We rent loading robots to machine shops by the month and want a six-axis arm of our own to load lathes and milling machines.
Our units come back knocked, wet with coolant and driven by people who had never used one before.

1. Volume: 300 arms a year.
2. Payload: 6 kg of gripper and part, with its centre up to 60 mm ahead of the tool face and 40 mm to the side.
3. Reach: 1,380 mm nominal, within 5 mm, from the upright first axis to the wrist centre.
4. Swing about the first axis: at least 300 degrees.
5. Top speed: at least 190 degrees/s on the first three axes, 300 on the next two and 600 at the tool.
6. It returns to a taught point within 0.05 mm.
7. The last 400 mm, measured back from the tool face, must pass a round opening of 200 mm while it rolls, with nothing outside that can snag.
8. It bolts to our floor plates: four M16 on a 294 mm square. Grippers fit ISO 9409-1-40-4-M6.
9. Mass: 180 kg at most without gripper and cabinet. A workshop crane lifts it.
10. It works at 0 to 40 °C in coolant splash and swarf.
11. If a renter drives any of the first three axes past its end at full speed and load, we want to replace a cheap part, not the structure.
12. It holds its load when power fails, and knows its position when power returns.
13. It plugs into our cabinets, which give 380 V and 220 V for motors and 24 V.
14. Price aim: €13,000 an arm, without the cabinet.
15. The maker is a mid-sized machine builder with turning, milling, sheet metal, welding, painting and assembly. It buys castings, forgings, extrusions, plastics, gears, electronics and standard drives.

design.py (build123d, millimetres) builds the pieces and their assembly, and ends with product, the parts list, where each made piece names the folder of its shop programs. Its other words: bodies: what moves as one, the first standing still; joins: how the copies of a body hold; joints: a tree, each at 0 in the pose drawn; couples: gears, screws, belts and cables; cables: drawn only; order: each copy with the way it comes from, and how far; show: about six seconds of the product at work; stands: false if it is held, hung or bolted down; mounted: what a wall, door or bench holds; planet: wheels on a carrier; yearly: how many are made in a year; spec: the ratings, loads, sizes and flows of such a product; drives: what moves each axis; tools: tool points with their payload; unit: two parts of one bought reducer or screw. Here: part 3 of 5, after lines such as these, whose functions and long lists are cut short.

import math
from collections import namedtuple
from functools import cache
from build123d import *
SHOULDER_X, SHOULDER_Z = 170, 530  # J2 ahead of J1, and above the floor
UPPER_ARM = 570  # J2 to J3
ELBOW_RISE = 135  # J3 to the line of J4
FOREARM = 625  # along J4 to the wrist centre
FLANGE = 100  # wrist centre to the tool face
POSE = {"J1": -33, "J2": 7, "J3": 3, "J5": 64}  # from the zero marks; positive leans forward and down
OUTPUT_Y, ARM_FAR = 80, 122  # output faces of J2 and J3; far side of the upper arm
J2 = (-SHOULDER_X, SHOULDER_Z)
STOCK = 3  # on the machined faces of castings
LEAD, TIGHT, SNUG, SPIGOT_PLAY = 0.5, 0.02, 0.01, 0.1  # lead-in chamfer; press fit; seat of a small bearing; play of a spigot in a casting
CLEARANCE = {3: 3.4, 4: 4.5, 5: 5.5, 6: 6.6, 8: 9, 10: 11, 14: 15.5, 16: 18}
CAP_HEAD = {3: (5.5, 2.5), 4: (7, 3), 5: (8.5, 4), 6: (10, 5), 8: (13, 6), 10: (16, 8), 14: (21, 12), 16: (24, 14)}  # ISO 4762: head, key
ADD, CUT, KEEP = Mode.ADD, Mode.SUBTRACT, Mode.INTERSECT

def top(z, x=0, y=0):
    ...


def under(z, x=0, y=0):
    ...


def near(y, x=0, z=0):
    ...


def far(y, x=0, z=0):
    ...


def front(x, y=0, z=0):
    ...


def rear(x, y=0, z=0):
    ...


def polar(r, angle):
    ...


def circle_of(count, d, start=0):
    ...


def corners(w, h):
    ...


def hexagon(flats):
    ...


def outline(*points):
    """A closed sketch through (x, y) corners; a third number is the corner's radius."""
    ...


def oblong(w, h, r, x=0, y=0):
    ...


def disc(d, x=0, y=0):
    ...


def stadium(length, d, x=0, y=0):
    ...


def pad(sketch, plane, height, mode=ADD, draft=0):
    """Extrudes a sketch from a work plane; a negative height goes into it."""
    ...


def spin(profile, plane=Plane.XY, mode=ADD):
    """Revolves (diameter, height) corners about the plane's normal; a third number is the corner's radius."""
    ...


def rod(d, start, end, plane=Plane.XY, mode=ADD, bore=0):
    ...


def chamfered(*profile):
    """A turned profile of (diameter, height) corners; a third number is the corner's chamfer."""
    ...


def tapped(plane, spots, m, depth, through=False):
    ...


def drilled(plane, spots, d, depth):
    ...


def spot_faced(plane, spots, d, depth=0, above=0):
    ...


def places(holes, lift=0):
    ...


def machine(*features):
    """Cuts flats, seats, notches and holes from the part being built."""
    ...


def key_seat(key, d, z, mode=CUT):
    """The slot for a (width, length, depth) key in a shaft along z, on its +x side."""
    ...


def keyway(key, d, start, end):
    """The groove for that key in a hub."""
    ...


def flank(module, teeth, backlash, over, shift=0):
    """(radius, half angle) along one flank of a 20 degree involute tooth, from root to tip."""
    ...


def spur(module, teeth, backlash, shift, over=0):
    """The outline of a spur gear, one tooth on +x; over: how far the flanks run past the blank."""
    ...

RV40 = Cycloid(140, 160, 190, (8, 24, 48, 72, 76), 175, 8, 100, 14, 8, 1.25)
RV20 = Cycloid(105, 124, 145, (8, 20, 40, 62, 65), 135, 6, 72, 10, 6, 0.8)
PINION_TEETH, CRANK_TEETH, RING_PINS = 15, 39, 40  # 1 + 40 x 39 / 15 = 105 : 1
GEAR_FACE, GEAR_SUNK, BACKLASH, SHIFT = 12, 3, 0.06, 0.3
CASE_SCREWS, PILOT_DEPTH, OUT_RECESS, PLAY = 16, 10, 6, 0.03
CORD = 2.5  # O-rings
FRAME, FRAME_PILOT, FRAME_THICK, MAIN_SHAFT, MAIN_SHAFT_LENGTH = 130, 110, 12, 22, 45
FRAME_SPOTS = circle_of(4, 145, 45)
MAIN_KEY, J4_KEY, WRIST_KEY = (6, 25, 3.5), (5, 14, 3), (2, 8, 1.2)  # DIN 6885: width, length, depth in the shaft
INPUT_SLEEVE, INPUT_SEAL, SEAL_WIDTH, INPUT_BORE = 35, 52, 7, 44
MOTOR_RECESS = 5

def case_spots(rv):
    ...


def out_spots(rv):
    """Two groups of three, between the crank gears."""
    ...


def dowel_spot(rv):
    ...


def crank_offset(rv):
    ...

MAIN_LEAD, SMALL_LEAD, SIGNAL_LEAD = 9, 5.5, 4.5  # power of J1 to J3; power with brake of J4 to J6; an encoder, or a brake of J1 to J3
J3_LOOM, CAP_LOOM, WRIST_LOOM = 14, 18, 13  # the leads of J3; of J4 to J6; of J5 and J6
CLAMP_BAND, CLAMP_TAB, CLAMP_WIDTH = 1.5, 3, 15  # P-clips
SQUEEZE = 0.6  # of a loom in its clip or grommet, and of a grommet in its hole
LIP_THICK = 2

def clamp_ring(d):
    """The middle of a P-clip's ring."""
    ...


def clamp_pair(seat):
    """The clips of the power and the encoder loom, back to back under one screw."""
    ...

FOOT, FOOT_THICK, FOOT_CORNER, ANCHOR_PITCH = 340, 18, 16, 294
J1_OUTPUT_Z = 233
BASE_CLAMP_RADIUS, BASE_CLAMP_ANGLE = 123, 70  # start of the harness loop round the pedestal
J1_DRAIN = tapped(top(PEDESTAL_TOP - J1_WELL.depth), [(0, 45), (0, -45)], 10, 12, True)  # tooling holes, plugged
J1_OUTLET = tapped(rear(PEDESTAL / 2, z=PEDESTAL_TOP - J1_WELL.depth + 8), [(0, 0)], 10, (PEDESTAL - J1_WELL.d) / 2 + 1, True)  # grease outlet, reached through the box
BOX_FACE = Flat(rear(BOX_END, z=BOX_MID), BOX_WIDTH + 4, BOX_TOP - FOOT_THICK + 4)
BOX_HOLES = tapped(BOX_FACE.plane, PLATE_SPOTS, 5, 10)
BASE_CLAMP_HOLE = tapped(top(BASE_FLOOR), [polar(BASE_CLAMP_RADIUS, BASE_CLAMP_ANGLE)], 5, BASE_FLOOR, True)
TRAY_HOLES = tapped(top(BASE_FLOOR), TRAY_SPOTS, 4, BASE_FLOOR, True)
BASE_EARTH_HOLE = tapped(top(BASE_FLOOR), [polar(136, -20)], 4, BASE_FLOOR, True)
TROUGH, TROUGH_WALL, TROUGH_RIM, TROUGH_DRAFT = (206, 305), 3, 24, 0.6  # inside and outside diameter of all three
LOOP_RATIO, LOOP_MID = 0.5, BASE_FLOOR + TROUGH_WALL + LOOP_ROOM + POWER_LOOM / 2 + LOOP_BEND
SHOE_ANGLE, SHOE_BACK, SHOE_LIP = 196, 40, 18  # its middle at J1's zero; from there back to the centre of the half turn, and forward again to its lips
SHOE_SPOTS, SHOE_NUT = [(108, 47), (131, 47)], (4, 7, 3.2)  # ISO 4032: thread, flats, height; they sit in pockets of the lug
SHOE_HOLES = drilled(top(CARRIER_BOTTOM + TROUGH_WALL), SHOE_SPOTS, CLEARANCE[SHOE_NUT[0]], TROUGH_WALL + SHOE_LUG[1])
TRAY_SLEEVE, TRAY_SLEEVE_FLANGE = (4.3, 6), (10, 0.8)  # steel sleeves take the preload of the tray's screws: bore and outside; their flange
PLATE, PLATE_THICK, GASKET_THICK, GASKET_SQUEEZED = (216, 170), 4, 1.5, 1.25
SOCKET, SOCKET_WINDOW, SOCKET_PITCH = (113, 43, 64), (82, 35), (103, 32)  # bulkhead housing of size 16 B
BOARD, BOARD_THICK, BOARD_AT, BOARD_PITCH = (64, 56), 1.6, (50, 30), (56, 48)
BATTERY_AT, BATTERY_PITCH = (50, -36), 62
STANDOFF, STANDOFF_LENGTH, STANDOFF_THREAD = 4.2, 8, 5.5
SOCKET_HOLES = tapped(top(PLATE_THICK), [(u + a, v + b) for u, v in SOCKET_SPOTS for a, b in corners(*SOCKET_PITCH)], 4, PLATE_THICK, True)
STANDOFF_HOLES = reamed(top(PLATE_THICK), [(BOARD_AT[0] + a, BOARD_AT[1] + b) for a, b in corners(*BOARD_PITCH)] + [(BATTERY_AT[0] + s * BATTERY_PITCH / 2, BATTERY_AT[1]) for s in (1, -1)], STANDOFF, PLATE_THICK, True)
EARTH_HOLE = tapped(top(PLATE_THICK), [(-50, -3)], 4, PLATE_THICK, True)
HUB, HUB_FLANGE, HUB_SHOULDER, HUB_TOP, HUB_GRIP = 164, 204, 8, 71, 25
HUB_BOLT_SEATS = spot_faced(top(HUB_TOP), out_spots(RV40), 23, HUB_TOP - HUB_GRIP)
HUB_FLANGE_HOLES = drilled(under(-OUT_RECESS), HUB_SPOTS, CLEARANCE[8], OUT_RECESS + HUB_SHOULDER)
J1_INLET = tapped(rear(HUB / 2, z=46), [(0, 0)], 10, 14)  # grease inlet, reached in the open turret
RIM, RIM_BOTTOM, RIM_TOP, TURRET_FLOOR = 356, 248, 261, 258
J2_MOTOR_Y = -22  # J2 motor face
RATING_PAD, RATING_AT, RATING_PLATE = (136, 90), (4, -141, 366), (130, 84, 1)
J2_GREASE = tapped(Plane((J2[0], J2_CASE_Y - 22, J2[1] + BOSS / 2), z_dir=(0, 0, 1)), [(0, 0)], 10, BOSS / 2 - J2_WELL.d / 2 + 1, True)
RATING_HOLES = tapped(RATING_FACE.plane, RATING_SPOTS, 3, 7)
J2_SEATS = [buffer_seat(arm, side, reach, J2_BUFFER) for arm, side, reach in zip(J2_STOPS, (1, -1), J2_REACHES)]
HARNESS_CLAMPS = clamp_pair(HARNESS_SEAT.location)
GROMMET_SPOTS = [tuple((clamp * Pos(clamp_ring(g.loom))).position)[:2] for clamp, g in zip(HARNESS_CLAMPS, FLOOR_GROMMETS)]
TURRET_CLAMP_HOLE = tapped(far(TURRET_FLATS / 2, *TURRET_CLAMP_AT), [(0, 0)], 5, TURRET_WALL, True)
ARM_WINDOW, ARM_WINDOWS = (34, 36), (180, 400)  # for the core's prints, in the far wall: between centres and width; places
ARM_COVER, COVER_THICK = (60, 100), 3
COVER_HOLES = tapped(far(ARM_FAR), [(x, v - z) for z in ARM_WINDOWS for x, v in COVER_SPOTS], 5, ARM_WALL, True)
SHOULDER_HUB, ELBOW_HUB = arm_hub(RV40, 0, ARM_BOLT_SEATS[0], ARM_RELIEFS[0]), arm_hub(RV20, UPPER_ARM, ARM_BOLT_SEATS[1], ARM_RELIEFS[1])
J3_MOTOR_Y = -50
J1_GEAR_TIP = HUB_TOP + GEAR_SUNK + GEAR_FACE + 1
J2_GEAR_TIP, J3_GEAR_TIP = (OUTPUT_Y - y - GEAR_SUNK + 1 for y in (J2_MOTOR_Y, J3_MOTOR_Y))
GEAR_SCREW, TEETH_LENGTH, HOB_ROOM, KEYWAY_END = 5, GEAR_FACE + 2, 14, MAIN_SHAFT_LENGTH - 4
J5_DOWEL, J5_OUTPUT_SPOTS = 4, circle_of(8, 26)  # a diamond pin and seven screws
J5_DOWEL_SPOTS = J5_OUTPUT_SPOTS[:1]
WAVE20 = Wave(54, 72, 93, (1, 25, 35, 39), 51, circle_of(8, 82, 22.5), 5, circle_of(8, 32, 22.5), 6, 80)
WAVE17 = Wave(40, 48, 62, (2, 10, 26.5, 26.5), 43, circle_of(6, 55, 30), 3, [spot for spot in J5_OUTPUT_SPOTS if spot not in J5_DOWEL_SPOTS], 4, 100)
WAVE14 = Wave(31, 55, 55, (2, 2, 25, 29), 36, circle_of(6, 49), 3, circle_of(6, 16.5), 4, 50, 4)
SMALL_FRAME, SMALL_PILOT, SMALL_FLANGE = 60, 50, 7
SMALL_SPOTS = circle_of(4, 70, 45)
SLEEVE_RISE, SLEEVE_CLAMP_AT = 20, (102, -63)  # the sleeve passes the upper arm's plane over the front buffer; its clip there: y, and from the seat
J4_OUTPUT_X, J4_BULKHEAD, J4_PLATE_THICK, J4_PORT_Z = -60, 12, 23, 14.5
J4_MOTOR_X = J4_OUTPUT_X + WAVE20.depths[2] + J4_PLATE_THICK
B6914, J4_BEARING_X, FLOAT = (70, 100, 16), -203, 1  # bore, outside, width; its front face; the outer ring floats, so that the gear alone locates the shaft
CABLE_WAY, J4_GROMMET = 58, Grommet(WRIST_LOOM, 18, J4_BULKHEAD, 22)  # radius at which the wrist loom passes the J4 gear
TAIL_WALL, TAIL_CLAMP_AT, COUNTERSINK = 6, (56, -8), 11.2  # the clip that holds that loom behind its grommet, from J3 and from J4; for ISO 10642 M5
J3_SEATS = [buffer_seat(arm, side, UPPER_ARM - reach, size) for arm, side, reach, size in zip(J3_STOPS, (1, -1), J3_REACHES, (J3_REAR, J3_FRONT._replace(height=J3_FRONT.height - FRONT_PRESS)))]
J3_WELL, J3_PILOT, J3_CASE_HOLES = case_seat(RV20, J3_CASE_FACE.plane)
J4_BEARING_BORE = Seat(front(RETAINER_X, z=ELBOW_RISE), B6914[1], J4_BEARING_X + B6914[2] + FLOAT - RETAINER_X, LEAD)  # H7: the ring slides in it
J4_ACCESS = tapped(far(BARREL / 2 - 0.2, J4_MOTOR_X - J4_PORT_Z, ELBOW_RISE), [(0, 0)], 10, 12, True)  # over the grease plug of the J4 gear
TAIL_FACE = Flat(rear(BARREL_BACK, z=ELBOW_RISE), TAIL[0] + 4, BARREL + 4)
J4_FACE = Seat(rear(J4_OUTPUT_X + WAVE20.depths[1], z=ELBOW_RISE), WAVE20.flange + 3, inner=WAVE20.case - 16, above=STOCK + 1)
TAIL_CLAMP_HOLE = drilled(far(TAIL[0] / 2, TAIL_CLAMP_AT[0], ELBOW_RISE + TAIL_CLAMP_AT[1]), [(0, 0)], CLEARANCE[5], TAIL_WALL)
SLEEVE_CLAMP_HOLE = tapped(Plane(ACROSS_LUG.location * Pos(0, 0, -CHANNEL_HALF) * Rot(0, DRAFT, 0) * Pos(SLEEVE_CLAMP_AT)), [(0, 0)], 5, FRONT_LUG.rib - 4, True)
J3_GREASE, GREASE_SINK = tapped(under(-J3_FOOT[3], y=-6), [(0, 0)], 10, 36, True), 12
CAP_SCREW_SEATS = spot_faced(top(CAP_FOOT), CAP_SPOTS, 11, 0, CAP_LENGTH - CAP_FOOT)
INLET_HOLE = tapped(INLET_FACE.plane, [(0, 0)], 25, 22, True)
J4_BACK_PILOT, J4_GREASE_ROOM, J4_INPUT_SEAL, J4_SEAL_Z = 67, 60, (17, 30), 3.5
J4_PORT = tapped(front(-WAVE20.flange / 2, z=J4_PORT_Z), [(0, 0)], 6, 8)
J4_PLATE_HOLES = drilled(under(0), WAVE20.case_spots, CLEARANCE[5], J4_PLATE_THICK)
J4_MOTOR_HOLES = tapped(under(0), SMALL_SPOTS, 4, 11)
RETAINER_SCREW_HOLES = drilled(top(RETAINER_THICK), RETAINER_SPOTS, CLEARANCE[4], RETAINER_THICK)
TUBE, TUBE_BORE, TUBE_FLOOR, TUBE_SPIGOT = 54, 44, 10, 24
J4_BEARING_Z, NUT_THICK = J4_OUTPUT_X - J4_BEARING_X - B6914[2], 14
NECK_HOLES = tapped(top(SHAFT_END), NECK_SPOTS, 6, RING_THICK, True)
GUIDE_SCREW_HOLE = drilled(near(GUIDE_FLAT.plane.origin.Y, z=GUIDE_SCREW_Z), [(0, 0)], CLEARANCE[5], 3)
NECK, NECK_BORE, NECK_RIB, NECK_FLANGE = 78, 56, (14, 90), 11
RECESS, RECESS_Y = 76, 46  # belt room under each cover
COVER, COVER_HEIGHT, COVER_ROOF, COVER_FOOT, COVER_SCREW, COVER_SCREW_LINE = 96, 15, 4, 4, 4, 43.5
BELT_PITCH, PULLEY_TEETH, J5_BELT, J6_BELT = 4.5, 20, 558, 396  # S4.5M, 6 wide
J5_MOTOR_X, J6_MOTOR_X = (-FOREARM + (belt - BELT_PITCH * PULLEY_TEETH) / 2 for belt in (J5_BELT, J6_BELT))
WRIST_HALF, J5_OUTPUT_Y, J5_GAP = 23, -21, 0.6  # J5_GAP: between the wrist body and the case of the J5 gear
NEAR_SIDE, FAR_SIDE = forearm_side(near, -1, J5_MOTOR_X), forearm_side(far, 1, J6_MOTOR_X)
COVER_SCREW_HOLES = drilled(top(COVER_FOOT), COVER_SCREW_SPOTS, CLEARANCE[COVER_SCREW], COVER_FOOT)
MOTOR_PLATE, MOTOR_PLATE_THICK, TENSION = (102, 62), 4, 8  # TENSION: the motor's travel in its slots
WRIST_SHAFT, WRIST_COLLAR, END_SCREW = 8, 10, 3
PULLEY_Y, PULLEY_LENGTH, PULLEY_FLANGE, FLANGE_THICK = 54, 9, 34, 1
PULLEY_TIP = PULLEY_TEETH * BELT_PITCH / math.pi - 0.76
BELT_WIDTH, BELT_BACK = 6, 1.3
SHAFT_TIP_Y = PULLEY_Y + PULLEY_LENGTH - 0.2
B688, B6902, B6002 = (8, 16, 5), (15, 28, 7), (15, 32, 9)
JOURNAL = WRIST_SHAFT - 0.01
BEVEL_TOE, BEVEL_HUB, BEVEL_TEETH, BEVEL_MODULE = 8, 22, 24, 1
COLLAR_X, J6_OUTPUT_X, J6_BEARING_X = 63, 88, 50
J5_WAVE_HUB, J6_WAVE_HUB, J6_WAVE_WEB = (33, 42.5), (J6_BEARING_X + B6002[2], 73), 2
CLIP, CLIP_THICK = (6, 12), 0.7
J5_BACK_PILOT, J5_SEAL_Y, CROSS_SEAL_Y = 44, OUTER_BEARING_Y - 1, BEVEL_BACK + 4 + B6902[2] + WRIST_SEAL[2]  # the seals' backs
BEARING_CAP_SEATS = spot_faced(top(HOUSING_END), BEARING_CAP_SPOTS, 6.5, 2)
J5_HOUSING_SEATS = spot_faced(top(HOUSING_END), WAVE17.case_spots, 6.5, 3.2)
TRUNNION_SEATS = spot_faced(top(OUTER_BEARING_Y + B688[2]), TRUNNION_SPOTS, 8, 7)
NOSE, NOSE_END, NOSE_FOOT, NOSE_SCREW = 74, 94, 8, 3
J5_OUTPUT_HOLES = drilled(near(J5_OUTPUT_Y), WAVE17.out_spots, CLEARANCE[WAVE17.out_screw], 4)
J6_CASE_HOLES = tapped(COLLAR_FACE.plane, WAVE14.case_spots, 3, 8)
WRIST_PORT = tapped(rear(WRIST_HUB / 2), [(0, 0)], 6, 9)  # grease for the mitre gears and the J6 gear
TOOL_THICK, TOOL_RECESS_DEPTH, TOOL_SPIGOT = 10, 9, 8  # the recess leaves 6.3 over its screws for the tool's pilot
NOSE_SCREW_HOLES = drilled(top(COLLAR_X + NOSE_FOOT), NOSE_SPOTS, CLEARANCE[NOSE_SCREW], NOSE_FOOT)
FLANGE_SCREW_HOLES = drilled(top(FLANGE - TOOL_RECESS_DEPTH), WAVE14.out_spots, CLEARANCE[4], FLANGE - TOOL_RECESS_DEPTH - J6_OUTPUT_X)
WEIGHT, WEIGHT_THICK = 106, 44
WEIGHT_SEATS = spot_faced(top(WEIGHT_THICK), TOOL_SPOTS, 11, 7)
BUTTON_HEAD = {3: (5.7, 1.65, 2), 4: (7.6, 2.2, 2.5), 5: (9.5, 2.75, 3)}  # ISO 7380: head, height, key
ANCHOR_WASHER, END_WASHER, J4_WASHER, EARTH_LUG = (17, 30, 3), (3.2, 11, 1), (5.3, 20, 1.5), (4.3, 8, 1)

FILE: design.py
LOCK_WASHER = {3: (3.2, 5.5, 0.45), 4: (4.3, 7, 0.5), 5: (5.3, 9, 0.6)}  # serrated conical washers, pressed flat, under the screws with a short grip
NIPPLE_THREAD, PIN_PLAY = 5.5, 0.02
GROOVE_WIDTH, GROOVE_DEEP = 3.4, 2


@cache
def cap_screw(m, length):
    head, key = CAP_HEAD[m]
    with BuildPart() as screw:
        spin(chamfered((0, -length), (m, -length, min(0.12 * m, 0.6)), (m, 0), (head, 0), (head, m, 0.09 * m), (0, m)))
        pad(hexagon(key), top(m), -0.55 * m, CUT)
    return screw.part


@cache
def button_screw(m, length):
    head, height, key = BUTTON_HEAD[m]
    with BuildPart() as screw:
        spin(chamfered((0, -length), (m, -length, 0.12 * m), (m, 0), (head, 0), (head, 0.15 * height), (0.9 * head, 0.4 * height), (0.68 * head, 0.78 * height), (0.4 * head, height), (0, height)))
        pad(hexagon(key), top(height), -0.6 * height, CUT)
    return screw.part


def hex_nut(m, flats, height):
    with BuildPart() as nut:
        pad(hexagon(flats), top(0), height)
        spin([(m, 0), (flats, 0), (flats + height, height / 2 - 0.7), (flats + height, height / 2 + 0.7), (flats, height), (m, height)], mode=KEEP)
    return nut.part


def countersunk_screw(m, length):
    """The top of its head on z = 0."""
    with BuildPart() as screw:
        spin(chamfered((0, -length), (m, -length, 0.1 * m), (m, (m - COUNTERSINK) / 2), (COUNTERSINK, 0), (0, 0)))
        pad(hexagon(0.6 * m), top(0), -0.4 * m, CUT)
    return screw.part


def anchor_bolt():  # drawn down to the floor that holds it
    head, key = CAP_HEAD[16]
    with BuildPart() as bolt:
        spin([(0, -FOOT_THICK - ANCHOR_WASHER[2]), (16, -FOOT_THICK - ANCHOR_WASHER[2]), (16, 0), (head, 0), (head, 12, 2), (0, 12)])
        pad(hexagon(key), top(12), -7, CUT)
    return bolt.part


def set_screw(m, length):
    with BuildPart() as screw:
        spin(chamfered((0, -length), (m, -length, min(0.12 * m, 0.6)), (m, 0), (0, 0)))
        pad(hexagon(m / 2), top(0), -0.39 * length, CUT)
    return screw.part


def grease_nipple():
    with BuildPart() as nipple:
        spin([(0, -NIPPLE_THREAD), (6, -NIPPLE_THREAD), (6, 3), (4.8, 4), (4.8, 5.5), (6.5, 7.5, 2), (4, 10), (0, 10)])
        pad(hexagon(7), top(0), 3)
    return nipple.part


def ring(bore, d, width):
    with BuildPart() as part:
        rod(d, 0, width, bore=bore)
    return part.part


def standoff():
    with BuildPart() as part:
        spin([(0, 0), (STANDOFF + 2 * TIGHT, 0), (STANDOFF + 2 * TIGHT, STANDOFF_LENGTH), (3, STANDOFF_LENGTH), (3, STANDOFF_LENGTH - STANDOFF_THREAD), (0, STANDOFF_LENGTH - STANDOFF_THREAD)])
    return part.part


def dowel(d, length):
    with BuildPart() as pin:
        spin([(0, 0), (0.8 * d, 0), (d, 0.1 * d), (d, length - 0.1 * d), (0.8 * d, length), (0, length)])
    return pin.part


def diamond_pin(d, length):
    """Its round half is pressed in. The other bears only on two lands, toward +x and -x, which lie along the bolt circle: the pin clocks the joint and leaves the centring to the pilot."""
    head, land, waist = d - PIN_PLAY, d / 8, 0.375 * d
    with BuildPart() as pin:
        spin([(0, 0), (0.8 * d, 0), (d, 0.1 * d), (d, length / 2), (head, length / 2), (head, length - 0.1 * d), (0.8 * d, length), (0, length)])
        for side in (1, -1):
            pad(outline((d / 2, side * land), (0, side * waist), (-d / 2, side * land), (-d / 2, side * d), (d / 2, side * d)), top(length / 2), length / 2, CUT)
    return pin.part

def tray_sleeve():
    """It stands on z = 0."""
    (bore, d), (flange, thick) = TRAY_SLEEVE, TRAY_SLEEVE_FLANGE
    with BuildPart() as sleeve:
        spin(chamfered((bore, 0), (d, 0, 0.3), (d, TROUGH_WALL), (flange, TROUGH_WALL), (flange, TROUGH_WALL + thick), (bore, TROUGH_WALL + thick)))
    return sleeve.part


def parallel_key(key, d):
    """As it lies in a shaft along z, centred on z = 0."""
    with BuildPart() as part:
        pad(stadium(key[1] - key[0], key[0]), Plane((d / 2 - key[2], 0, 0), (0, 0, 1), (1, 0, 0)), key[0])
    return part.part


def bearing_rings(size, share=0.32):
    bore, d, width = size
    split_at = bore + share * (d - bore)
    with BuildPart() as outer:
        spin(chamfered((split_at + 0.4, 0), (d, 0, 0.3), (d, width, 0.3), (split_at + 0.4, width)))
    return ring(bore, split_at, width), outer.part


def floating_rings(size, share=0.32):
    """A bearing whose outer ring only its balls keep in place."""
    bore, d, width = size
    pair = []
    for plain, room, mode in zip(bearing_rings(size, share), (0, 0.1), (ADD, CUT)):
        with BuildPart() as part:
            add(plain)
            with Locations((0, 0, width / 2)):  # the row of balls is one bead on the inner ring
                Torus((bore + d) / 4, 0.15 * (d - bore) + room, mode=mode)
        pair.append(part.part)
    return pair


def e_clip():
    """Open toward -x."""
    with BuildPart() as clip:
        rod(CLIP[1], 0, CLIP_THICK, bore=CLIP[0])
        pad(oblong(CLIP[1], 0.85 * CLIP[0], 0, -CLIP[1] / 2), top(0), CLIP_THICK, CUT)
    return clip.part


def o_ring(bore):
    with BuildPart() as part:
        Torus((bore + CORD) / 2, CORD / 2)
    return part.part


def lip_seal(shaft, d, width=SEAL_WIDTH):
    """Its back on z = 0; the lip is drawn free, inside the shaft's size."""
    wall = 2 * width / SEAL_WIDTH
    with BuildPart() as seal:
        spin(chamfered((shaft + wall / 2, 0), (d, 0), (d, width, wall / 4), (d - 2 * wall, width), (d - 2 * wall, wall), (shaft + 2.5 * wall, wall), (shaft + 2.5 * wall, width - wall / 2),
                       (shaft + wall / 2, width - wall / 2), (shaft - 0.3 * wall, width - 1.25 * wall)))
    return seal.part


def lock_nut():
    """KMK 14, M70 x 2; its clamping face is on z = 0."""
    with BuildPart() as nut:
        spin([(B6914[0], 0), (81, 0), (92, -3), (92, -NUT_THICK), (B6914[0], -NUT_THICK)])
        with PolarLocations(46, 4):
            Box(7, 8, 2 * NUT_THICK + 2, mode=CUT)
    return nut.part


def stop_pin(pin):
    with BuildPart() as part:
        spin([(0, -pin.stud), (pin.thread, -pin.stud), (pin.thread, 0), (pin.d, 0), (pin.d, pin.height, 1), (0, pin.height)])
        pad(hexagon(pin.thread / 2), top(pin.height), -pin.thread / 2, CUT)
    return part.part


def buffer(stop):
    with BuildPart() as part:
        spin([(0, -stop.stud), (stop.thread, -stop.stud), (stop.thread, 0), (stop.d, 0), (stop.d, stop.height, 0.08 * stop.d), (0, stop.height)])
    return part.part


# ---------------------------------------------------------------- bought: cycloidal reducers; z = 0 on the output face
OUT_THREAD, DOWEL_DEPTH, PILOT_GROOVE = 24, 10, 5
CRANK_JOURNAL, ECCENTRIC, THROW = 16, 21, 0.6  # in modules


def disc_stage(rv):
    """Bore, front and back of the zone where discs and pin ring work."""
    # discs and pins are drawn as one with the case
    return 2 * crank_offset(rv) + rv.module * (ECCENTRIC + 2 * THROW) + 1, 6 - rv.depths[2], -10 - rv.depths[2]


def pilot_ring(rv):
    return rv.pilot - 2 * GROOVE_DEEP


def face_ring(rv):
    return rv.output - 13


def cycloid_holes(rv):
    return tapped(top(0), out_spots(rv), rv.out_screw, OUT_THREAD)


def cycloid_case(rv):
    nose, flange, seat, back, _ = (-d for d in rv.depths)
    bore, start, end = disc_stage(rv)
    groove = (seat - PILOT_GROOVE + GROOVE_WIDTH / 2, seat - PILOT_GROOVE - GROOVE_WIDTH / 2)
    with BuildPart() as case:
        spin(chamfered((rv.output + 0.06, nose), (rv.pilot - 1, nose, 1), (rv.pilot - 1, flange), (rv.flange, flange, 1), (rv.flange, seat, 1), (rv.pilot - PLAY, seat), (rv.pilot - PLAY, seat - PILOT_DEPTH + 0.5, LEAD),
                       (rv.pilot - 10, seat - PILOT_DEPTH + 0.5), (rv.pilot - 10, back, 1), (rv.output + 0.06, back), (rv.output + 0.06, end), (bore, end), (bore, start), (rv.output + 0.06, start)))
        rod(rv.pilot, *groove, mode=CUT, bore=pilot_ring(rv))
        machine(drilled(top(flange), case_spots(rv), CLEARANCE[rv.case_screw], flange - seat))
    return case.part


def cycloid_output(rv):
    back, (bore, start, end) = -rv.depths[4], disc_stage(rv)
    gap, journal, middle = rv.module * (PINION_TEETH + 3) + 2, rv.module * CRANK_JOURNAL, face_ring(rv) + CORD
    room = 2 * crank_offset(rv) - journal - 10
    with BuildPart() as output:
        spin(chamfered((gap, 0), (rv.output - PLAY, 0, LEAD), (rv.output - PLAY, start + 0.05), (bore - 4, start + 0.05), (bore - 4, end - 0.05), (rv.output - PLAY, end - 0.05),
                       (rv.output - PLAY, back, 1), (room, back), (room, back + 34), (gap, back + 34)))
        rod(middle + GROOVE_WIDTH, -GROOVE_DEEP, 0, mode=CUT, bore=middle - GROOVE_WIDTH)
        for side in (1, -1):
            crank = top(0, side * crank_offset(rv))
            rod(rv.module * (CRANK_TEETH + 2) + 2, -GEAR_SUNK - GEAR_FACE - 0.05, 0, crank, CUT)
            rod(journal + 0.04, back + 5.95, 0, crank, CUT)
            rod(rv.module * (ECCENTRIC + 2 * THROW) + 0.4, end - 0.05, start + 0.05, crank, CUT)
        machine(cycloid_holes(rv), spot_faced(top(0), [dowel_spot(rv)], rv.dowel, DOWEL_DEPTH))
    return output.part


def cycloid_crank(rv):
    with BuildPart() as crank:
        pad(spur(rv.module, CRANK_TEETH, BACKLASH, -SHIFT), top(-GEAR_SUNK), -GEAR_FACE)
        rod(rv.module * CRANK_JOURNAL, 6 - rv.depths[4], 1.5 - GEAR_SUNK)
        _, start, end = disc_stage(rv)
        for side, face in ((1, start), (-1, end)):
            rod(rv.module * ECCENTRIC, face, (start + end) / 2, top(0, side * rv.module * THROW))
    return crank.part


# ---------------------------------------------------------------- bought: strain-wave gears; z = 0 on the output face
# thickness of the output, depth of its threads, its centre recess; the cam from and to, the end of its hub, its bore and key; a hole through the middle; a web that closes the cam's bore
Inside = namedtuple("Inside", "thick thread recess cam hub_end bore key hole web", defaults=(0, 0))
INSIDE20 = Inside(16, 12, TUBE_SPIGOT, (28, 37), 44, 14, J4_KEY)
INSIDE17 = Inside(9, 7, 10, (J5_WAVE_HUB[0] + J5_OUTPUT_Y, 21), J5_WAVE_HUB[1] + J5_OUTPUT_Y, WRIST_SHAFT, WRIST_KEY, 9)
INSIDE14 = Inside(10, 7, TOOL_SPIGOT, (J6_OUTPUT_X - J6_WAVE_HUB[1] - J6_WAVE_WEB, 22), J6_OUTPUT_X - J6_WAVE_HUB[0], WRIST_SHAFT, WRIST_KEY, 7, J6_WAVE_WEB)
J5_OUTPUT_DOWELS = spot_faced(top(0), J5_DOWEL_SPOTS, J5_DOWEL, 4)


def wave_holes(wave, inside):
    return tapped(top(0), wave.out_spots, wave.out_screw, inside.thread)


def wave_case(wave, inside, back):
    """back: the corners of its rear pilot, from the outside in."""
    nose, flange, seat, _ = (-d for d in wave.depths)
    front_end = [(wave.case - PLAY, nose, LEAD), (wave.case - PLAY, flange), (wave.flange, flange, 0.3)] if wave.flange > wave.case else [(wave.case - PLAY, nose, LEAD)]
    with BuildPart() as case:
        spin(chamfered((wave.output + 0.04, nose), *front_end, (wave.flange - PLAY * (wave.flange == wave.case), seat, 0.3), *back, (wave.cup + 0.1, back[-1][1]),
                       (wave.cup + 0.1, -inside.thick - 0.05), (wave.output + 0.04, -inside.thick - 0.05 * (wave.output > wave.cup) + 0.05 * (wave.output < wave.cup))))
        machine(drilled(top(flange), wave.case_spots, CLEARANCE[wave.case_screw], flange - seat))
        if wave.sunk:
            machine(spot_faced(top(flange), wave.case_spots, CAP_HEAD[wave.case_screw][0] + 1, wave.sunk))
    return case.part


def wave_output(wave, inside, *dowel_holes):
    with BuildPart() as output:
        spin(chamfered((inside.hole, -4), (inside.recess, -4), (inside.recess, 0), (wave.output - PLAY, 0, 0.3), (wave.output - PLAY, -inside.thick), (wave.cup, -inside.thick), (wave.cup, -inside.cam[1]),
                       (wave.cup - 1, -inside.cam[1]), (wave.cup - 1, -inside.thick - 1), (inside.hole, -inside.thick - 1)))
        machine(wave_holes(wave, inside), *dowel_holes)
    return output.part


def wave_generator(wave, inside):
    """It slides onto its keyed shaft, up to a shoulder."""
    start, end = (-z for z in inside.cam)
    with BuildPart() as generator:
        spin([(CLEARANCE[END_SCREW], start), (wave.cup - 4, start), (wave.cup - 4, end + 6), (wave.cup - 1.06, end + 6), (wave.cup - 1.06, end), (inside.bore + 11, end), (inside.bore + 11, -inside.hub_end), (CLEARANCE[END_SCREW], -inside.hub_end)])
        rod(inside.bore + SNUG, -inside.hub_end, start - inside.web, mode=CUT)
        keyway(inside.key, inside.bore, -inside.hub_end, start - inside.web)
    return generator.part


WAVE20_BACK = [(J4_BACK_PILOT - PLAY, -WAVE20.depths[2]), (J4_BACK_PILOT - PLAY, -WAVE20.depths[3], 0.3)]
WAVE17_BACK = [(J5_BACK_PILOT, -WAVE17.depths[2]), (J5_BACK_PILOT, 2 - WAVE17.depths[2])]
WAVE14_BACK = [(B6002[1] - PLAY, -WAVE14.depths[2]), (B6002[1] - PLAY, -WAVE14.depths[3], 0.3), (26, -WAVE14.depths[3]), (26, 2 - WAVE14.depths[2])]


def mitre_gear():
    """Straight teeth that run to the apex at the origin; one tooth on +x."""
    pitch, slant = BEVEL_MODULE * BEVEL_TEETH / 2, math.sqrt(0.5)
    tip = (2 * (pitch + slant * BEVEL_MODULE), pitch - slant * BEVEL_MODULE)
    spur_teeth = BEVEL_TEETH / slant
    side = [polar(r, 180 / spur_teeth - a) for r, a in flank(BEVEL_MODULE, spur_teeth, BACKLASH, 0.3)]
    gap = [(x - pitch / slant, y) for x, y in side] + [(x - pitch / slant, -y) for x, y in side[::-1]]
    with BuildPart() as gear:
        spin(chamfered((WRIST_SHAFT, BEVEL_TOE), (tip[0] * BEVEL_TOE / tip[1], BEVEL_TOE), tip, (2 * pitch - 3, pitch + 1.5), (18, pitch + 1.5), (18, BEVEL_HUB, LEAD), (WRIST_SHAFT, BEVEL_HUB)))
        cutter = loft([Plane((k * pitch, 0, k * pitch), (1, 0, -1), (1, 0, 1)) * outline(*[(k * x, k * y) for x, y in gap]) for k in (0.5, 1.1)], ruled=True, mode=Mode.PRIVATE)
        with PolarLocations(0, BEVEL_TEETH, 180 / BEVEL_TEETH):
            add(cutter, mode=CUT)
        keyway(WRIST_KEY, WRIST_SHAFT, BEVEL_TOE, BEVEL_HUB)
    return gear.part


def belt(length):
    """Round a pulley at the origin and one toward +x."""
    # it has teeth all round; those in the pulleys' grooves are left out
    span = (length - BELT_PITCH * PULLEY_TEETH) / 2
    with BuildPart() as part:
        pad(stadium(span, PULLEY_TIP + 2 * BELT_BACK, span / 2), top(0), BELT_WIDTH)
        pad(stadium(span, PULLEY_TIP, span / 2), top(0), BELT_WIDTH, CUT)
        with Locations((span / 2, 0)), GridLocations(BELT_PITCH, PULLEY_TIP - 1, int(span / BELT_PITCH) - 5, 2):
            Box(2.4, 2, BELT_WIDTH, align=(Align.CENTER, Align.CENTER, Align.MIN))
    return part.part


# ---------------------------------------------------------------- bought: main motors; z = 0 on the face, sockets toward +x
LONG_MOTOR, SHORT_MOTOR = 166, 146
MOTOR_BODY, MOTOR_RIBS, BRAKE, BRAKE_LENGTH, ENCODER, ENCODER_LENGTH = 130, 48, 124, 36, 82, 38
MAIN_KEY_Z, SHAFT_THREAD = 24, 16
SOCKET_PAD, SOCKET_THREAD, NUT_GAP = 5, 12, 2
# thread, nut and neck diameters; height of the elbow's outlet and its reach; the lead; how far the nut goes on. No plug fits another socket of its motor.
Plug = namedtuple("Plug", "thread nut neck height reach lead grip", defaults=(SOCKET_THREAD - NUT_GAP,))
POWER_PLUG, BRAKE_PLUG, SIGNAL_PLUG = Plug(28, 34, 25, 62, 48, MAIN_LEAD), Plug(12, 17, 14, 26, 32, SIGNAL_LEAD), Plug(14, 18, 15, 26, 32, SIGNAL_LEAD)
POWER_SOCKET, BRAKE_SOCKET, ENCODER_SOCKET = (MOTOR_BODY / 2, 94), (BRAKE / 2, 57), (ENCODER / 2 - 1, 18)  # from the axis and from the back
MAIN_SHAFT_HOLE = tapped(top(MAIN_SHAFT_LENGTH), [(0, 0)], GEAR_SCREW, SHAFT_THREAD)


def socket_plane(at, back=0):
    return Plane((at[0] + SOCKET_PAD, 0, at[1] - back), (0, 1, 0), (1, 0, 0))


def motor_socket(plug, plane):
    pad(oblong(plug.nut + 2, plug.nut + 2, 3), plane, -SOCKET_PAD - 5)
    rod(plug.thread, 0, SOCKET_THREAD, plane)
    pad(oblong(plug.thread / 2, plug.thread / 2, 1), plane.offset(SOCKET_THREAD), -6, CUT)


def main_stator(length):
    end = BRAKE_LENGTH + ENCODER_LENGTH - length
    with BuildPart() as stator:
        rod(MOTOR_BODY, end, -FRAME_THICK)
        with Locations((0, 0, (end - FRAME_THICK) / 2 - 2)), PolarLocations(MOTOR_BODY / 2, MOTOR_RIBS, 180 / MOTOR_RIBS):
            Box(8, 4.5, -end - FRAME_THICK - 16, mode=CUT)
        pad(oblong(FRAME, FRAME, 16), top(0), -FRAME_THICK)
        spin(chamfered((0, 0), (FRAME_PILOT - PLAY, 0), (FRAME_PILOT - PLAY, MOTOR_RECESS - 1, LEAD), (0, MOTOR_RECESS - 1)))
        motor_socket(POWER_PLUG, socket_plane(POWER_SOCKET, length))
        spin([(0, MOTOR_RECESS), (25.04, MOTOR_RECESS), (25.04, -19.95), (65, -19.95), (65, end), (0, end)], mode=CUT)
        machine(drilled(top(0), FRAME_SPOTS, CLEARANCE[8], FRAME_THICK))
    return stator.part


def main_brake():
    """z = 0 on the motor's back, like the encoder."""
    with BuildPart() as brake:
        spin([(20.04, ENCODER_LENGTH), (BRAKE, ENCODER_LENGTH, 8), (BRAKE, ENCODER_LENGTH + BRAKE_LENGTH - 6), (MOTOR_BODY, ENCODER_LENGTH + BRAKE_LENGTH - 6, 1), (MOTOR_BODY, ENCODER_LENGTH + BRAKE_LENGTH), (20.04, ENCODER_LENGTH + BRAKE_LENGTH)])
        motor_socket(BRAKE_PLUG, socket_plane(BRAKE_SOCKET))
        for spot in circle_of(4, 104, 45):
            pad(disc(9), top(ENCODER_LENGTH + 1, *spot), -4)
            pad(hexagon(4), top(ENCODER_LENGTH - 3, *spot), 2.5, CUT)
    return brake.part


def main_encoder():
    with BuildPart() as encoder:
        spin([(0, 0), (ENCODER - 4, 0, 6), (ENCODER, ENCODER_LENGTH - 4), (ENCODER + 4, ENCODER_LENGTH - 4), (ENCODER + 4, ENCODER_LENGTH), (21, ENCODER_LENGTH), (21, 14), (0, 14)])
        motor_socket(SIGNAL_PLUG, socket_plane(ENCODER_SOCKET))
        for spot in circle_of(4, ENCODER - 16, 45):  # the cap's screws, sunk in its back
            rod(7, -1, 3, top(0, *spot), CUT, 5.5)
            pad(hexagon(2.5), top(0, *spot), 2, CUT)
    return encoder.part


def main_rotor(length):
    end = BRAKE_LENGTH + ENCODER_LENGTH - length + 0.05
    with BuildPart() as rotor:
        spin(chamfered((0, MAIN_SHAFT_LENGTH), (MAIN_SHAFT - 0.01, MAIN_SHAFT_LENGTH, LEAD), (MAIN_SHAFT - 0.01, MOTOR_RECESS - 1), (25, MOTOR_RECESS - 1), (25, -20), (64, -20), (64, end), (20, end), (20, 16 - length), (0, 16 - length)))
        key_seat(MAIN_KEY, MAIN_SHAFT, MAIN_KEY_Z)
        machine(MAIN_SHAFT_HOLE)
    return rotor.part


def elbow_tube(d, height, radius, reach, bore=0):
    """Up z from the origin, round a bend, and out toward +x."""
    with BuildLine(Plane.XZ) as path:
        FilletPolyline((0, 0), (0, height), (reach, height), radius=radius)
    return sweep(top(0) * disc(bore or d), path.line, mode=CUT if bore else ADD)


def elbow_plug(plug):
    """Its mouth on z = 0."""
    with BuildPart() as part:
        elbow_tube(plug.neck, plug.height, 0.6 * plug.neck, plug.reach - 4)
        spin(chamfered((0, 0), (plug.nut, 0, LEAD), (plug.nut, plug.grip + 0.15 * plug.nut, 1), (0, plug.grip + 0.15 * plug.nut)))
        spin(chamfered((0, 0.45 * plug.reach), (plug.neck + 3, 0.45 * plug.reach, 1), (plug.neck + 3, 0.8 * plug.reach, 1), (plug.neck + 0.6, 0.8 * plug.reach), (plug.neck + 0.6, plug.reach - 3), (plug.lead + 3, plug.reach), (0, plug.reach)), rear(0, z=plug.height))
        rod(plug.thread, 0, plug.grip, mode=CUT)
    return part.part


# ---------------------------------------------------------------- bought: 60 frame motors; z = 0 on the face, sockets toward +y
J4_MOTOR, WRIST_MOTOR, SMALL_BRAKE, SMALL_ENCODER = 116, 91, 26, 22
J4_SHAFT_END, J4_KEY_Z = [(J4_INPUT_SEAL[0], 14, LEAD), (INSIDE20.bore - 0.01, 14), (INSIDE20.bore - 0.01, 29.8, LEAD), (0, 29.8)], 22
J4_SHAFT_HOLE = tapped(top(J4_SHAFT_END[-1][1]), [(0, 0)], 5, 12)
WRIST_SHAFT_END = [(WRIST_COLLAR, PULLEY_Y - RECESS_Y), (JOURNAL, PULLEY_Y - RECESS_Y), (JOURNAL, SHAFT_TIP_Y - RECESS_Y, 0.3), (0, SHAFT_TIP_Y - RECESS_Y)]
WRIST_SHAFT_HOLE = tapped(top(SHAFT_TIP_Y - RECESS_Y), [(0, 0)], END_SCREW, 8)
SMALL_SOCKETS = [far(9, x, SMALL_ENCODER / 2) for x in (9, -10)]  # power with brake, encoder
SMALL_POWER_PLUG, SMALL_PLUG = Plug(12, 15, 11, 17, 22, SMALL_LEAD, 6), Plug(8, 11, 9, 17, 0, SIGNAL_LEAD, 6)  # angled; straight
SMALL_PAIRS = list(zip((SMALL_POWER_PLUG, SMALL_PLUG), SMALL_SOCKETS))


def small_body(start, length):
    """The square frame, with a channel at each corner for the screws."""
    pad(oblong(SMALL_FRAME, SMALL_FRAME, 5), top(start), length)
    for x, y in SMALL_SPOTS:
        pad(oblong(20, 20, 4, x + math.copysign(5.5, x), y + math.copysign(5.5, y)), top(start), length, CUT)


def small_stator(length, journal):
    end = SMALL_BRAKE + SMALL_ENCODER - length
    with BuildPart() as stator:
        small_body(end, -end - SMALL_FLANGE)
        pad(oblong(SMALL_FRAME, SMALL_FRAME, 5), top(0), -SMALL_FLANGE)
        spin(chamfered((0, 0), (SMALL_PILOT - PLAY, 0), (SMALL_PILOT - PLAY, 3, LEAD), (0, 3)))
        spin([(0, 3), (journal + 0.04, 3), (journal + 0.04, -9.95), (29, -9.95), (29, end), (0, end)], mode=CUT)
        machine(drilled(top(0), SMALL_SPOTS, CLEARANCE[4], SMALL_FLANGE))
    return stator.part


def small_brake():
    """z = 0 on the motor's back, like the encoder."""
    with BuildPart() as brake:
        small_body(SMALL_ENCODER, SMALL_BRAKE)
        rod(10.04, SMALL_ENCODER, SMALL_ENCODER + SMALL_BRAKE, mode=CUT)
    return brake.part


def small_encoder():
    with BuildPart() as encoder:
        pad(oblong(42, 30, 5, 0, -6), top(0), SMALL_ENCODER)
        rod(11, 10, SMALL_ENCODER, mode=CUT)
        for plug, plane in SMALL_PAIRS:
            rod(plug.thread, 0, plug.grip + 1, plane)
    return encoder.part


def small_rotor(length, shaft_end, key, key_z, *holes):
    end, journal = SMALL_BRAKE + SMALL_ENCODER - length + 0.05, shaft_end[0][0]
    with BuildPart() as rotor:
        spin(chamfered((0, 12 - length), (10, 12 - length), (10, end), (28, end), (28, -10), (journal, -10), *shaft_end))
        key_seat(key, round(shaft_end[1][0]), key_z)
        machine(*holes)
    return rotor.part


def small_plug():
    thread, nut, neck, length, _, lead, grip = SMALL_PLUG
    with BuildPart() as plug:
        spin(chamfered((thread, 0), (nut, 0, 0.3), (nut, grip + 2, 0.3), (neck, grip + 2), (lead + 2.5, length), (0, length), (0, grip), (thread, grip)))
    return plug.part


# ---------------------------------------------------------------- bought: harness fittings
ELBOW_THREAD, CONNECTOR_FLANGE, CONNECTOR_BACK, CLAMP_NUT = 9, 4, 14, 5
INLET_HEIGHT, INLET_REACH = 19, 33
BUSH_LENGTH, LEAD_BUNDLE = 20, 14  # the bush in the web; the leads of J3 under their tie
BATTERY, BATTERY_TAB = (52, 30, 16), 2


def grommet(size):
    """The wall lies between z = 0 and its thickness."""
    waist, bore, end = size.hole + SQUEEZE, size.loom - SQUEEZE, size.wall + LIP_THICK
    with BuildPart() as part:
        spin([(bore, -LIP_THICK, 1.5), (size.lip, -LIP_THICK, 1), (size.lip, 0), (waist, 0), (waist, size.wall), (size.lip, size.wall), (size.lip, end, 1), (bore, end, 1.5)])
    return part.part


def inlet_elbow():
    """Its halves close round the loom, and the nut at its mouth grips it."""
    outside, bend = CAP_LOOM + 5, 3 * SMALL_LEAD
    with BuildPart() as part:
        elbow_tube(outside, INLET_HEIGHT, bend, INLET_REACH - 2)
        rod(INLET_HOLE.d, -ELBOW_THREAD, 0)
        pad(hexagon(INLET_HOLE.d + 3), top(0), 3)
        spin(chamfered((0, INLET_REACH - 14), (outside + 4, INLET_REACH - 14, 1), (outside + 4, INLET_REACH, 1), (0, INLET_REACH)), rear(0, z=INLET_HEIGHT))
        elbow_tube(outside, INLET_HEIGHT, bend, INLET_REACH, CAP_LOOM + 0.4)
        rod(CAP_LOOM + 0.4, -ELBOW_THREAD, 0, mode=CUT)
        rod(outside, INLET_REACH - 10, INLET_REACH - 2, rear(0, z=INLET_HEIGHT), bore=CAP_LOOM - SQUEEZE)
    return part.part


def cable_clamp(d, nut=0):
    """Screw on the origin, ring toward -x; nut: the height of a captive one."""
    x, _, z = clamp_ring(d)
    with BuildPart() as clamp:
        pad(oblong(5 - x, CLAMP_WIDTH, 0, (5 + x) / 2), top(0), CLAMP_TAB)
        rod(d + 2 * CLAMP_BAND - 0.2, -CLAMP_WIDTH / 2, CLAMP_WIDTH / 2, far(0, x, z))
        rod(d - SQUEEZE, -CLAMP_WIDTH / 2, CLAMP_WIDTH / 2, far(0, x, z), CUT)
        rod(CLEARANCE[5], 0, CLAMP_TAB, mode=CUT)
        if nut:
            rod(9, CLAMP_TAB, CLAMP_TAB + nut, bore=5)
    return clamp.part


def cable_tie(d, width):
    with BuildPart() as tie:
        rod(d + width / 2, -width / 2, width / 2)
        pad(oblong(width + 2.2, width + 1.2, 1, d / 2 + width / 2 + 0.6), top(-width / 2 - 1.1), width + 2.2)
        rod(d, -width, width, mode=CUT)
    return tie.part


def main_connector():
    """Bulkhead housing with its insert, dust lid and locking levers."""
    with BuildPart() as part:
        pad(oblong(*SOCKET[:2], 4), top(0), CONNECTOR_FLANGE)
        pad(oblong(SOCKET_WINDOW[0] - 2, SOCKET_WINDOW[1] - 2, 3), top(0), -CONNECTOR_BACK)
        pad(oblong(90, 40, 4), top(0), 28)
        pad(oblong(93, 42, 5), top(28), 28, draft=3)
        for side in (1, -1):
            pad(outline((side * 27, 12, 3), (side * 41, 12, 3), (side * 47, SOCKET[2], 3), (side * 36, SOCKET[2], 3)), near(SOCKET[1] / 2), SOCKET[1])
        machine(drilled(top(CONNECTOR_FLANGE), corners(*SOCKET_PITCH), CLEARANCE[4], CONNECTOR_FLANGE))
    return part.part


def battery():
    with BuildPart() as part:
        pad(oblong(*BATTERY[:2], 3), top(0), BATTERY[2])
        pad(stadium(BATTERY_PITCH, 9), top(0), BATTERY_TAB)
        machine(drilled(top(BATTERY_TAB), [(s * BATTERY_PITCH / 2, 0) for s in (1, -1)], CLEARANCE[3], BATTERY_TAB))
    return part.part


def earth_lug():
    with BuildPart() as lug:
        rod(EARTH_LUG[1], 0, EARTH_LUG[2])
        pad(oblong(12, 5, 0, 8), top(0), EARTH_LUG[2])
        pad(oblong(8, 5, 0, 12), top(0), 4.5)
        rod(EARTH_LUG[0], 0, EARTH_LUG[2], mode=CUT)
    return lug.part


# ---------------------------------------------------------------- places
ON_BASE, ON_TURRET = Rot(0, 0, -POSE["J1"]), Location()
ON_ARM = Pos(-SHOULDER_X, 0, SHOULDER_Z) * Rot(0, -POSE["J2"], 0)
ON_ELBOW = ON_ARM * Pos(0, 0, UPPER_ARM) * Rot(0, -POSE["J3"], 0)
ON_FOREARM = ON_ELBOW * Pos(0, 0, ELBOW_RISE)
ON_WRIST = ON_FOREARM * Pos(-FOREARM, 0, 0) * Rot(0, -POSE["J5"], 0)
FLIP = Rot(180, 0, 0)


def on(frame, plane):
    return frame * plane.location


def over(frame, holes, lift=0):
    """A place over each hole of a pattern."""
    return [frame * place for place in places(holes, lift)]


def along(frame, z):
    return frame * Pos(0, 0, z)


ON_PLATE = on(ON_BASE, BOX_FACE.plane.offset(GASKET_SQUEEZED))
IN_PLATE = PLATE_THICK - STANDOFF_LENGTH
ON_BOARD, ON_BATTERY = on(ON_PLATE, under(IN_PLATE, *BOARD_AT)), on(ON_PLATE, under(IN_PLATE, *BATTERY_AT))
LUGS = [on(ON_PLATE, under(0, *EARTH_HOLE.spots[0])), over(ON_BASE, BASE_EARTH_HOLE)[0] * Rot(0, 0, 70)]
ON_HUB, ON_CAP = along(ON_TURRET, J1_OUTPUT_Z), on(ON_ELBOW, TAIL_FACE.plane)
ON_J4, ON_RETAINER = on(ON_FOREARM, front(J4_OUTPUT_X)), on(ON_ELBOW, J4_BEARING_BORE.plane)
ON_J5_GEAR, ON_J6_GEAR = on(ON_FOREARM, far(J5_OUTPUT_Y, -FOREARM)), on(ON_WRIST, front(-J6_OUTPUT_X))
ON_J5_SHAFT, ON_CROSS_SHAFT, ON_NOSE = on(ON_FOREARM, near(0, -FOREARM)), on(ON_WRIST, far(0)), on(ON_WRIST, front(0))
ON_J6_SHAFT = ON_NOSE * Rot(0, 0, 180 / BEVEL_TEETH)
# J1, J2, J3: reducer case, reducer output, motor, rotor
CASES = [along(ON_BASE, J1_OUTPUT_Z), on(ON_TURRET, far(OUTPUT_Y, *J2)), on(ON_ELBOW, far(OUTPUT_Y))]
OUTPUTS = [ON_HUB, on(ON_ARM, far(OUTPUT_Y)), on(ON_ARM, far(OUTPUT_Y, z=UPPER_ARM))]
MOTORS = [along(ON_HUB, HUB_TOP) * FLIP, on(ON_TURRET, far(J2_MOTOR_Y, *J2)), on(ON_ELBOW, far(J3_MOTOR_Y)) * Rot(0, 0, 90)]
ROTORS = [MOTORS[0], along(OUTPUTS[1], J2_MOTOR_Y - OUTPUT_Y), along(OUTPUTS[2], J3_MOTOR_Y - OUTPUT_Y)]
REDUCERS, MOTOR_LENGTHS, GEAR_TIPS = (RV40, RV40, RV20), (LONG_MOTOR, LONG_MOTOR, SHORT_MOTOR), (J1_GEAR_TIP, J2_GEAR_TIP, J3_GEAR_TIP)
BACKS = [along(motor, -length) for motor, length in zip(MOTORS, MOTOR_LENGTHS)]
PLUG_TURNS = (180, 0, 180)
POWER_PLUGS, BRAKE_PLUGS, ENCODER_PLUGS = ([on(back, socket_plane(at).offset(NUT_GAP)) * Rot(0, 0, turn) for back, turn in zip(BACKS, PLUG_TURNS)] for at in (POWER_SOCKET, BRAKE_SOCKET, ENCODER_SOCKET))
# J4, J5, J6 motors
SMALL_MOTORS = [on(ON_FOREARM, front(J4_MOTOR_X)), on(ON_FOREARM, near(-RECESS_Y, J5_MOTOR_X)), on(ON_FOREARM, far(RECESS_Y, J6_MOTOR_X))]
SMALL_BACKS = [along(motor, -length) for motor, length in zip(SMALL_MOTORS, (J4_MOTOR, WRIST_MOTOR, WRIST_MOTOR))]
SMALL_POWER_PLUGS, SMALL_PLUGS = ([on(back, plane.offset(1)) for back in SMALL_BACKS] for plane in SMALL_SOCKETS)
# J5 motor, J6 motor, J5 shaft, cross shaft
PULLEYS = [*(along(motor, PULLEY_Y - RECESS_Y) for motor in SMALL_MOTORS[1:]), along(ON_J5_SHAFT, PULLEY_Y), along(ON_CROSS_SHAFT, PULLEY_Y)]
BELT_Y = PULLEY_Y + (FLANGE_THICK + PULLEY_LENGTH - BELT_WIDTH) / 2
COVERS = [on(ON_FOREARM, side.face.plane) for side in (NEAR_SIDE, FAR_SIDE)]
ARM_COVERS, ARM_SCREWS = [on(ON_ARM, far(ARM_FAR, z=z)) for z in ARM_WINDOWS], over(ON_ARM, COVER_HOLES, COVER_THICK)
# P-clips: a pair at each end of the J1 loop; on the turret and two of the arm covers' screws; under the barrel; at each end of the J4 coil
POWER_CLAMPS, SIGNAL_CLAMPS = zip(clamp_pair(over(ON_BASE, BASE_CLAMP_HOLE)[0] * Rot(0, 0, BASE_CLAMP_ANGLE)), HARNESS_CLAMPS)
CLAMPS = [on(ON_TURRET, TURRET_CLAMP_HOLE.plane) * Rot(0, 0, 70), *ARM_SCREWS[3:5]]
ON_SLEEVE_CLAMP, ON_COIL_CLAMP = on(ON_ELBOW, SLEEVE_CLAMP_HOLE.plane) * Rot(0, 0, -90 - SLEEVE_RISE), on(ON_J4, GUIDE_SCREW_HOLE.plane) * Rot(0, 0, 90)
ON_TAIL_CLAMP = over(ON_ELBOW, TAIL_CLAMP_HOLE, -TAIL_WALL)[0] * FLIP * Rot(0, 0, 90)
ON_CARRIER = ON_BASE * Rot(0, 0, SHOE_ANGLE + LOOP_RATIO * POSE["J1"])
J2_BUFFERS, J3_BUFFERS = [on(ON_TURRET, seat) for seat in J2_SEATS], [on(ON_ELBOW, seat) for seat in J3_SEATS]

GREASE_PLUGS = [*(place * FLIP for place in over(ON_BASE, J1_DRAIN, -J1_DRAIN.depth)), *over(ON_TURRET, J2_GREASE, -2), *over(ON_ARM, SHOULDER_HUB.grease), *over(ON_ARM, ELBOW_HUB.grease),
                *over(ON_ELBOW, J3_GREASE, -2), *over(ON_BASE, J1_OUTLET, -3), *over(ON_HUB, J1_INLET, -1), *over(ON_ELBOW, J4_ACCESS, -1)]
SMALL_PORTS = over(SMALL_MOTORS[0], J4_PORT, -0.5) + over(ON_WRIST, WRIST_PORT, -1)
ON_INLET = on(ON_CAP, INLET_HOLE.plane) * Rot(0, 0, 180)
ON_FLOOR_GROMMETS = [on(ON_TURRET, top(RIM_BOTTOM, *spot)) for spot in GROMMET_SPOTS]
ON_LEAD_TIE = on(ON_ELBOW, Plane((114, -132, -74), (0, -1, -0.2), (-0.45, 0.2, -1)))
ON_GROMMET, ON_TIE = on(ON_FOREARM, rear(J4_FACE.plane.origin.X - J4_BULKHEAD, z=-CABLE_WAY)), on(ON_ELBOW, Plane((70, -112, 64), (0.3, -1, 0), (1, 0.3, -0.35)))
ON_J5_OUTPUT, ON_J4_WASHER = along(ON_CROSS_SHAFT, J5_OUTPUT_Y), along(ON_J4, -INSIDE20.cam[0])
WEIGHTS = [along(ON_NOSE, FLANGE + k * WEIGHT_THICK) for k in range(2)]
# Seats of the lock washers. M3: the four pulleys, both mitre gears, the J6 cam and the rating plate. M4: the tool flange. M5: the arm covers and the J4 cam.
END_SEATS = [*(along(pulley, PULLEY_LENGTH + FLANGE_THICK) for pulley in PULLEYS), *(along(shaft, BEVEL_TOE - END_WASHER[2]) * FLIP for shaft in (ON_CROSS_SHAFT, ON_J6_SHAFT)), along(ON_J6_SHAFT, J6_WAVE_HUB[1] + J6_WAVE_WEB)]
RATING_SEATS, ARM_COVER_SEATS, J4_END_SEATS = over(ON_TURRET, RATING_HOLES, RATING_PLATE[2]), ARM_SCREWS[:3] + ARM_SCREWS[5:], [along(ON_J4_WASHER, J4_WASHER[2])]
FLANGE_SEATS = over(ON_NOSE, FLANGE_SCREW_HOLES)


def on_lock_washers(m, seats):
    return [along(seat, LOCK_WASHER[m][2]) for seat in seats]


# name: standard, thread, length, places
# All screws are set with thread locker; the reducers' output screws, the grease plugs, the covers, the rear cap and the fixed joints round the strain-wave and mitre gears also with liquid gasket. Neither is drawn
SCREWS = {
    "Plate screw": ("ISO4762", 5, 12, over(ON_BASE, BOX_HOLES, GASKET_SQUEEZED + PLATE_THICK)),
    "Connector screw": ("ISO4762", 4, 8, over(ON_PLATE, SOCKET_HOLES, CONNECTOR_FLANGE)),
    "Standoff screw": ("ISO7380", 3, 6, [place * Pos(0, 0, -STANDOFF_LENGTH - grip) * FLIP for place, grip in zip(over(ON_PLATE, STANDOFF_HOLES), 4 * [BOARD_THICK] + 2 * [BATTERY_TAB])]),
    "Earth screw": ("ISO4762", 4, 5, [along(lug, EARTH_LUG[2]) for lug in LUGS]),
    "Loom screw": ("ISO4762", 5, 16, [along(clamp, CLAMP_TAB) for clamp in SIGNAL_CLAMPS]),
    "Tray screw": ("ISO7380", 4, 12, over(ON_BASE, TRAY_HOLES, TROUGH_WALL + TRAY_SLEEVE_FLANGE[1])),
    "Shoe screw": ("ISO7380", SHOE_NUT[0], 12, over(ON_CARRIER, SHOE_HOLES)),
    "Tail clamp screw": ("ISO10642", 5, 16, over(ON_ELBOW, TAIL_CLAMP_HOLE)),
    "Clamp screw": ("ISO4762", 5, 12, [along(clamp, CLAMP_TAB) for clamp in (*CLAMPS, ON_SLEEVE_CLAMP)]),
    "Case screw": ("ISO4762", 8, 40, [case * Pos(x, y, -RV40.depths[1]) for case in CASES[:2] for x, y in case_spots(RV40)]),
    "Hub screw": ("ISO4762", 8, 30, over(ON_HUB, HUB_FLANGE_HOLES)),
    "Output screw": ("ISO4762", 14, 45, over(ON_HUB, HUB_BOLT_SEATS, -HUB_BOLT_SEATS.depth) + over(ON_ARM, SHOULDER_HUB.seats, -STOCK)),
    "Motor screw": ("ISO4762", 8, 25, [motor * Pos(x, y, -FRAME_THICK) * FLIP for motor in MOTORS for x, y in FRAME_SPOTS]),
    "J1 gear screw": ("ISO4762", GEAR_SCREW, 55, [along(ROTORS[0], J1_GEAR_TIP)]),
    "J2 gear screw": ("ISO4762", GEAR_SCREW, 65, [along(ROTORS[1], J2_GEAR_TIP)]),
    "J3 gear screw": ("ISO4762", GEAR_SCREW, 90, [along(ROTORS[2], J3_GEAR_TIP)]),
    "Rating screw": ("ISO7380", 3, 6, on_lock_washers(3, RATING_SEATS)),
    "Arm cover screw": ("ISO7380", 5, 10, on_lock_washers(5, ARM_COVER_SEATS)),
    "J3 case screw": ("ISO4762", 6, 35, over(ON_ELBOW, J3_CASE_HOLES, RV20.depths[2] - RV20.depths[1])),
    "J3 output screw": ("ISO4762", 10, 35, over(ON_ARM, ELBOW_HUB.seats, -STOCK)),
    "Cap screw": ("ISO4762", 5, 20, over(ON_CAP, CAP_SCREW_SEATS)),
    "J4 case screw": ("ISO4762", 5, 45, over(SMALL_MOTORS[0], J4_PLATE_HOLES)),
    "J4 motor screw": ("ISO4762", 4, 16, over(SMALL_MOTORS[0], J4_MOTOR_HOLES, SMALL_FLANGE)),
    "J4 end screw": ("ISO4762", J4_SHAFT_HOLE.d, 12, on_lock_washers(J4_SHAFT_HOLE.d, J4_END_SEATS)),
    "J4 output screw": ("ISO4762", 6, 20, over(ON_J4, wave_holes(WAVE20, INSIDE20), TUBE_FLOOR)),
    "Retainer screw": ("ISO4762", 4, 16, over(ON_RETAINER, RETAINER_SCREW_HOLES)),
    "Guide screw": ("ISO4762", 5, 10, [along(ON_COIL_CLAMP, CLAMP_TAB)]),
    "Neck screw": ("ISO4762", 6, 20, over(ON_J4, NECK_HOLES, NECK_FLANGE)),
    "Wrist motor screw": ("ISO4762", 4, 12, [motor * Pos(x, y, -SMALL_FLANGE) * FLIP for motor in SMALL_MOTORS[1:] for x, y in SMALL_SPOTS]),
    "Tension screw": ("ISO4762", 4, 10, [place for side in (NEAR_SIDE, FAR_SIDE) for place in over(ON_FOREARM, side.plate_holes, MOTOR_PLATE_THICK)]),
    "End screw": ("ISO7380", END_SCREW, 6, on_lock_washers(END_SCREW, END_SEATS)),
    "Cover screw": ("ISO4762", COVER_SCREW, 12, [place for cover in COVERS for place in over(cover, COVER_SCREW_HOLES)]),
    "J5 case screw": ("ISO4762", 3, 25, over(ON_J5_SHAFT, J5_HOUSING_SEATS, -J5_HOUSING_SEATS.depth)),
    "Bearing cap screw": ("ISO7380", 3, 8, over(ON_J5_SHAFT, BEARING_CAP_SEATS, -BEARING_CAP_SEATS.depth)),
    "J5 output screw": ("ISO4762", WAVE17.out_screw, 10, [place * Pos(0, 0, -J5_OUTPUT_HOLES.depth) * FLIP for place in over(ON_WRIST, J5_OUTPUT_HOLES)]),
    "Trunnion screw": ("ISO4762", 4, 30, over(ON_CROSS_SHAFT, TRUNNION_SEATS, -TRUNNION_SEATS.depth)),
    "J6 case screw": ("ISO4762", 3, 25, over(ON_WRIST, J6_CASE_HOLES, WAVE14.depths[2] - WAVE14.depths[1] - WAVE14.sunk)),
    "Nose screw": ("ISO4762", NOSE_SCREW, 16, over(ON_NOSE, NOSE_SCREW_HOLES)),
    "Flange screw": ("ISO7380", 4, 8, on_lock_washers(4, FLANGE_SEATS)),
    "Weight screw": ("ISO4762", 6, 90, over(WEIGHTS[1], WEIGHT_SEATS, -WEIGHT_SEATS.depth)),
}


def screws(name):
    standard, m, length, spots = SCREWS[name]
    screw = {"ISO4762": cap_screw, "ISO7380": button_screw, "ISO10642": countersunk_screw}[standard](m, length)
    return [place * screw for place in spots]


def copies(shape, spots):
    return [place * shape for place in spots]


if __name__ == "__main__":
    (inner_688, outer_688), (inner_6902, outer_6902), (inner_6002, outer_6002) = (bearing_rings(size) for size in (B688, B6902, B6002))
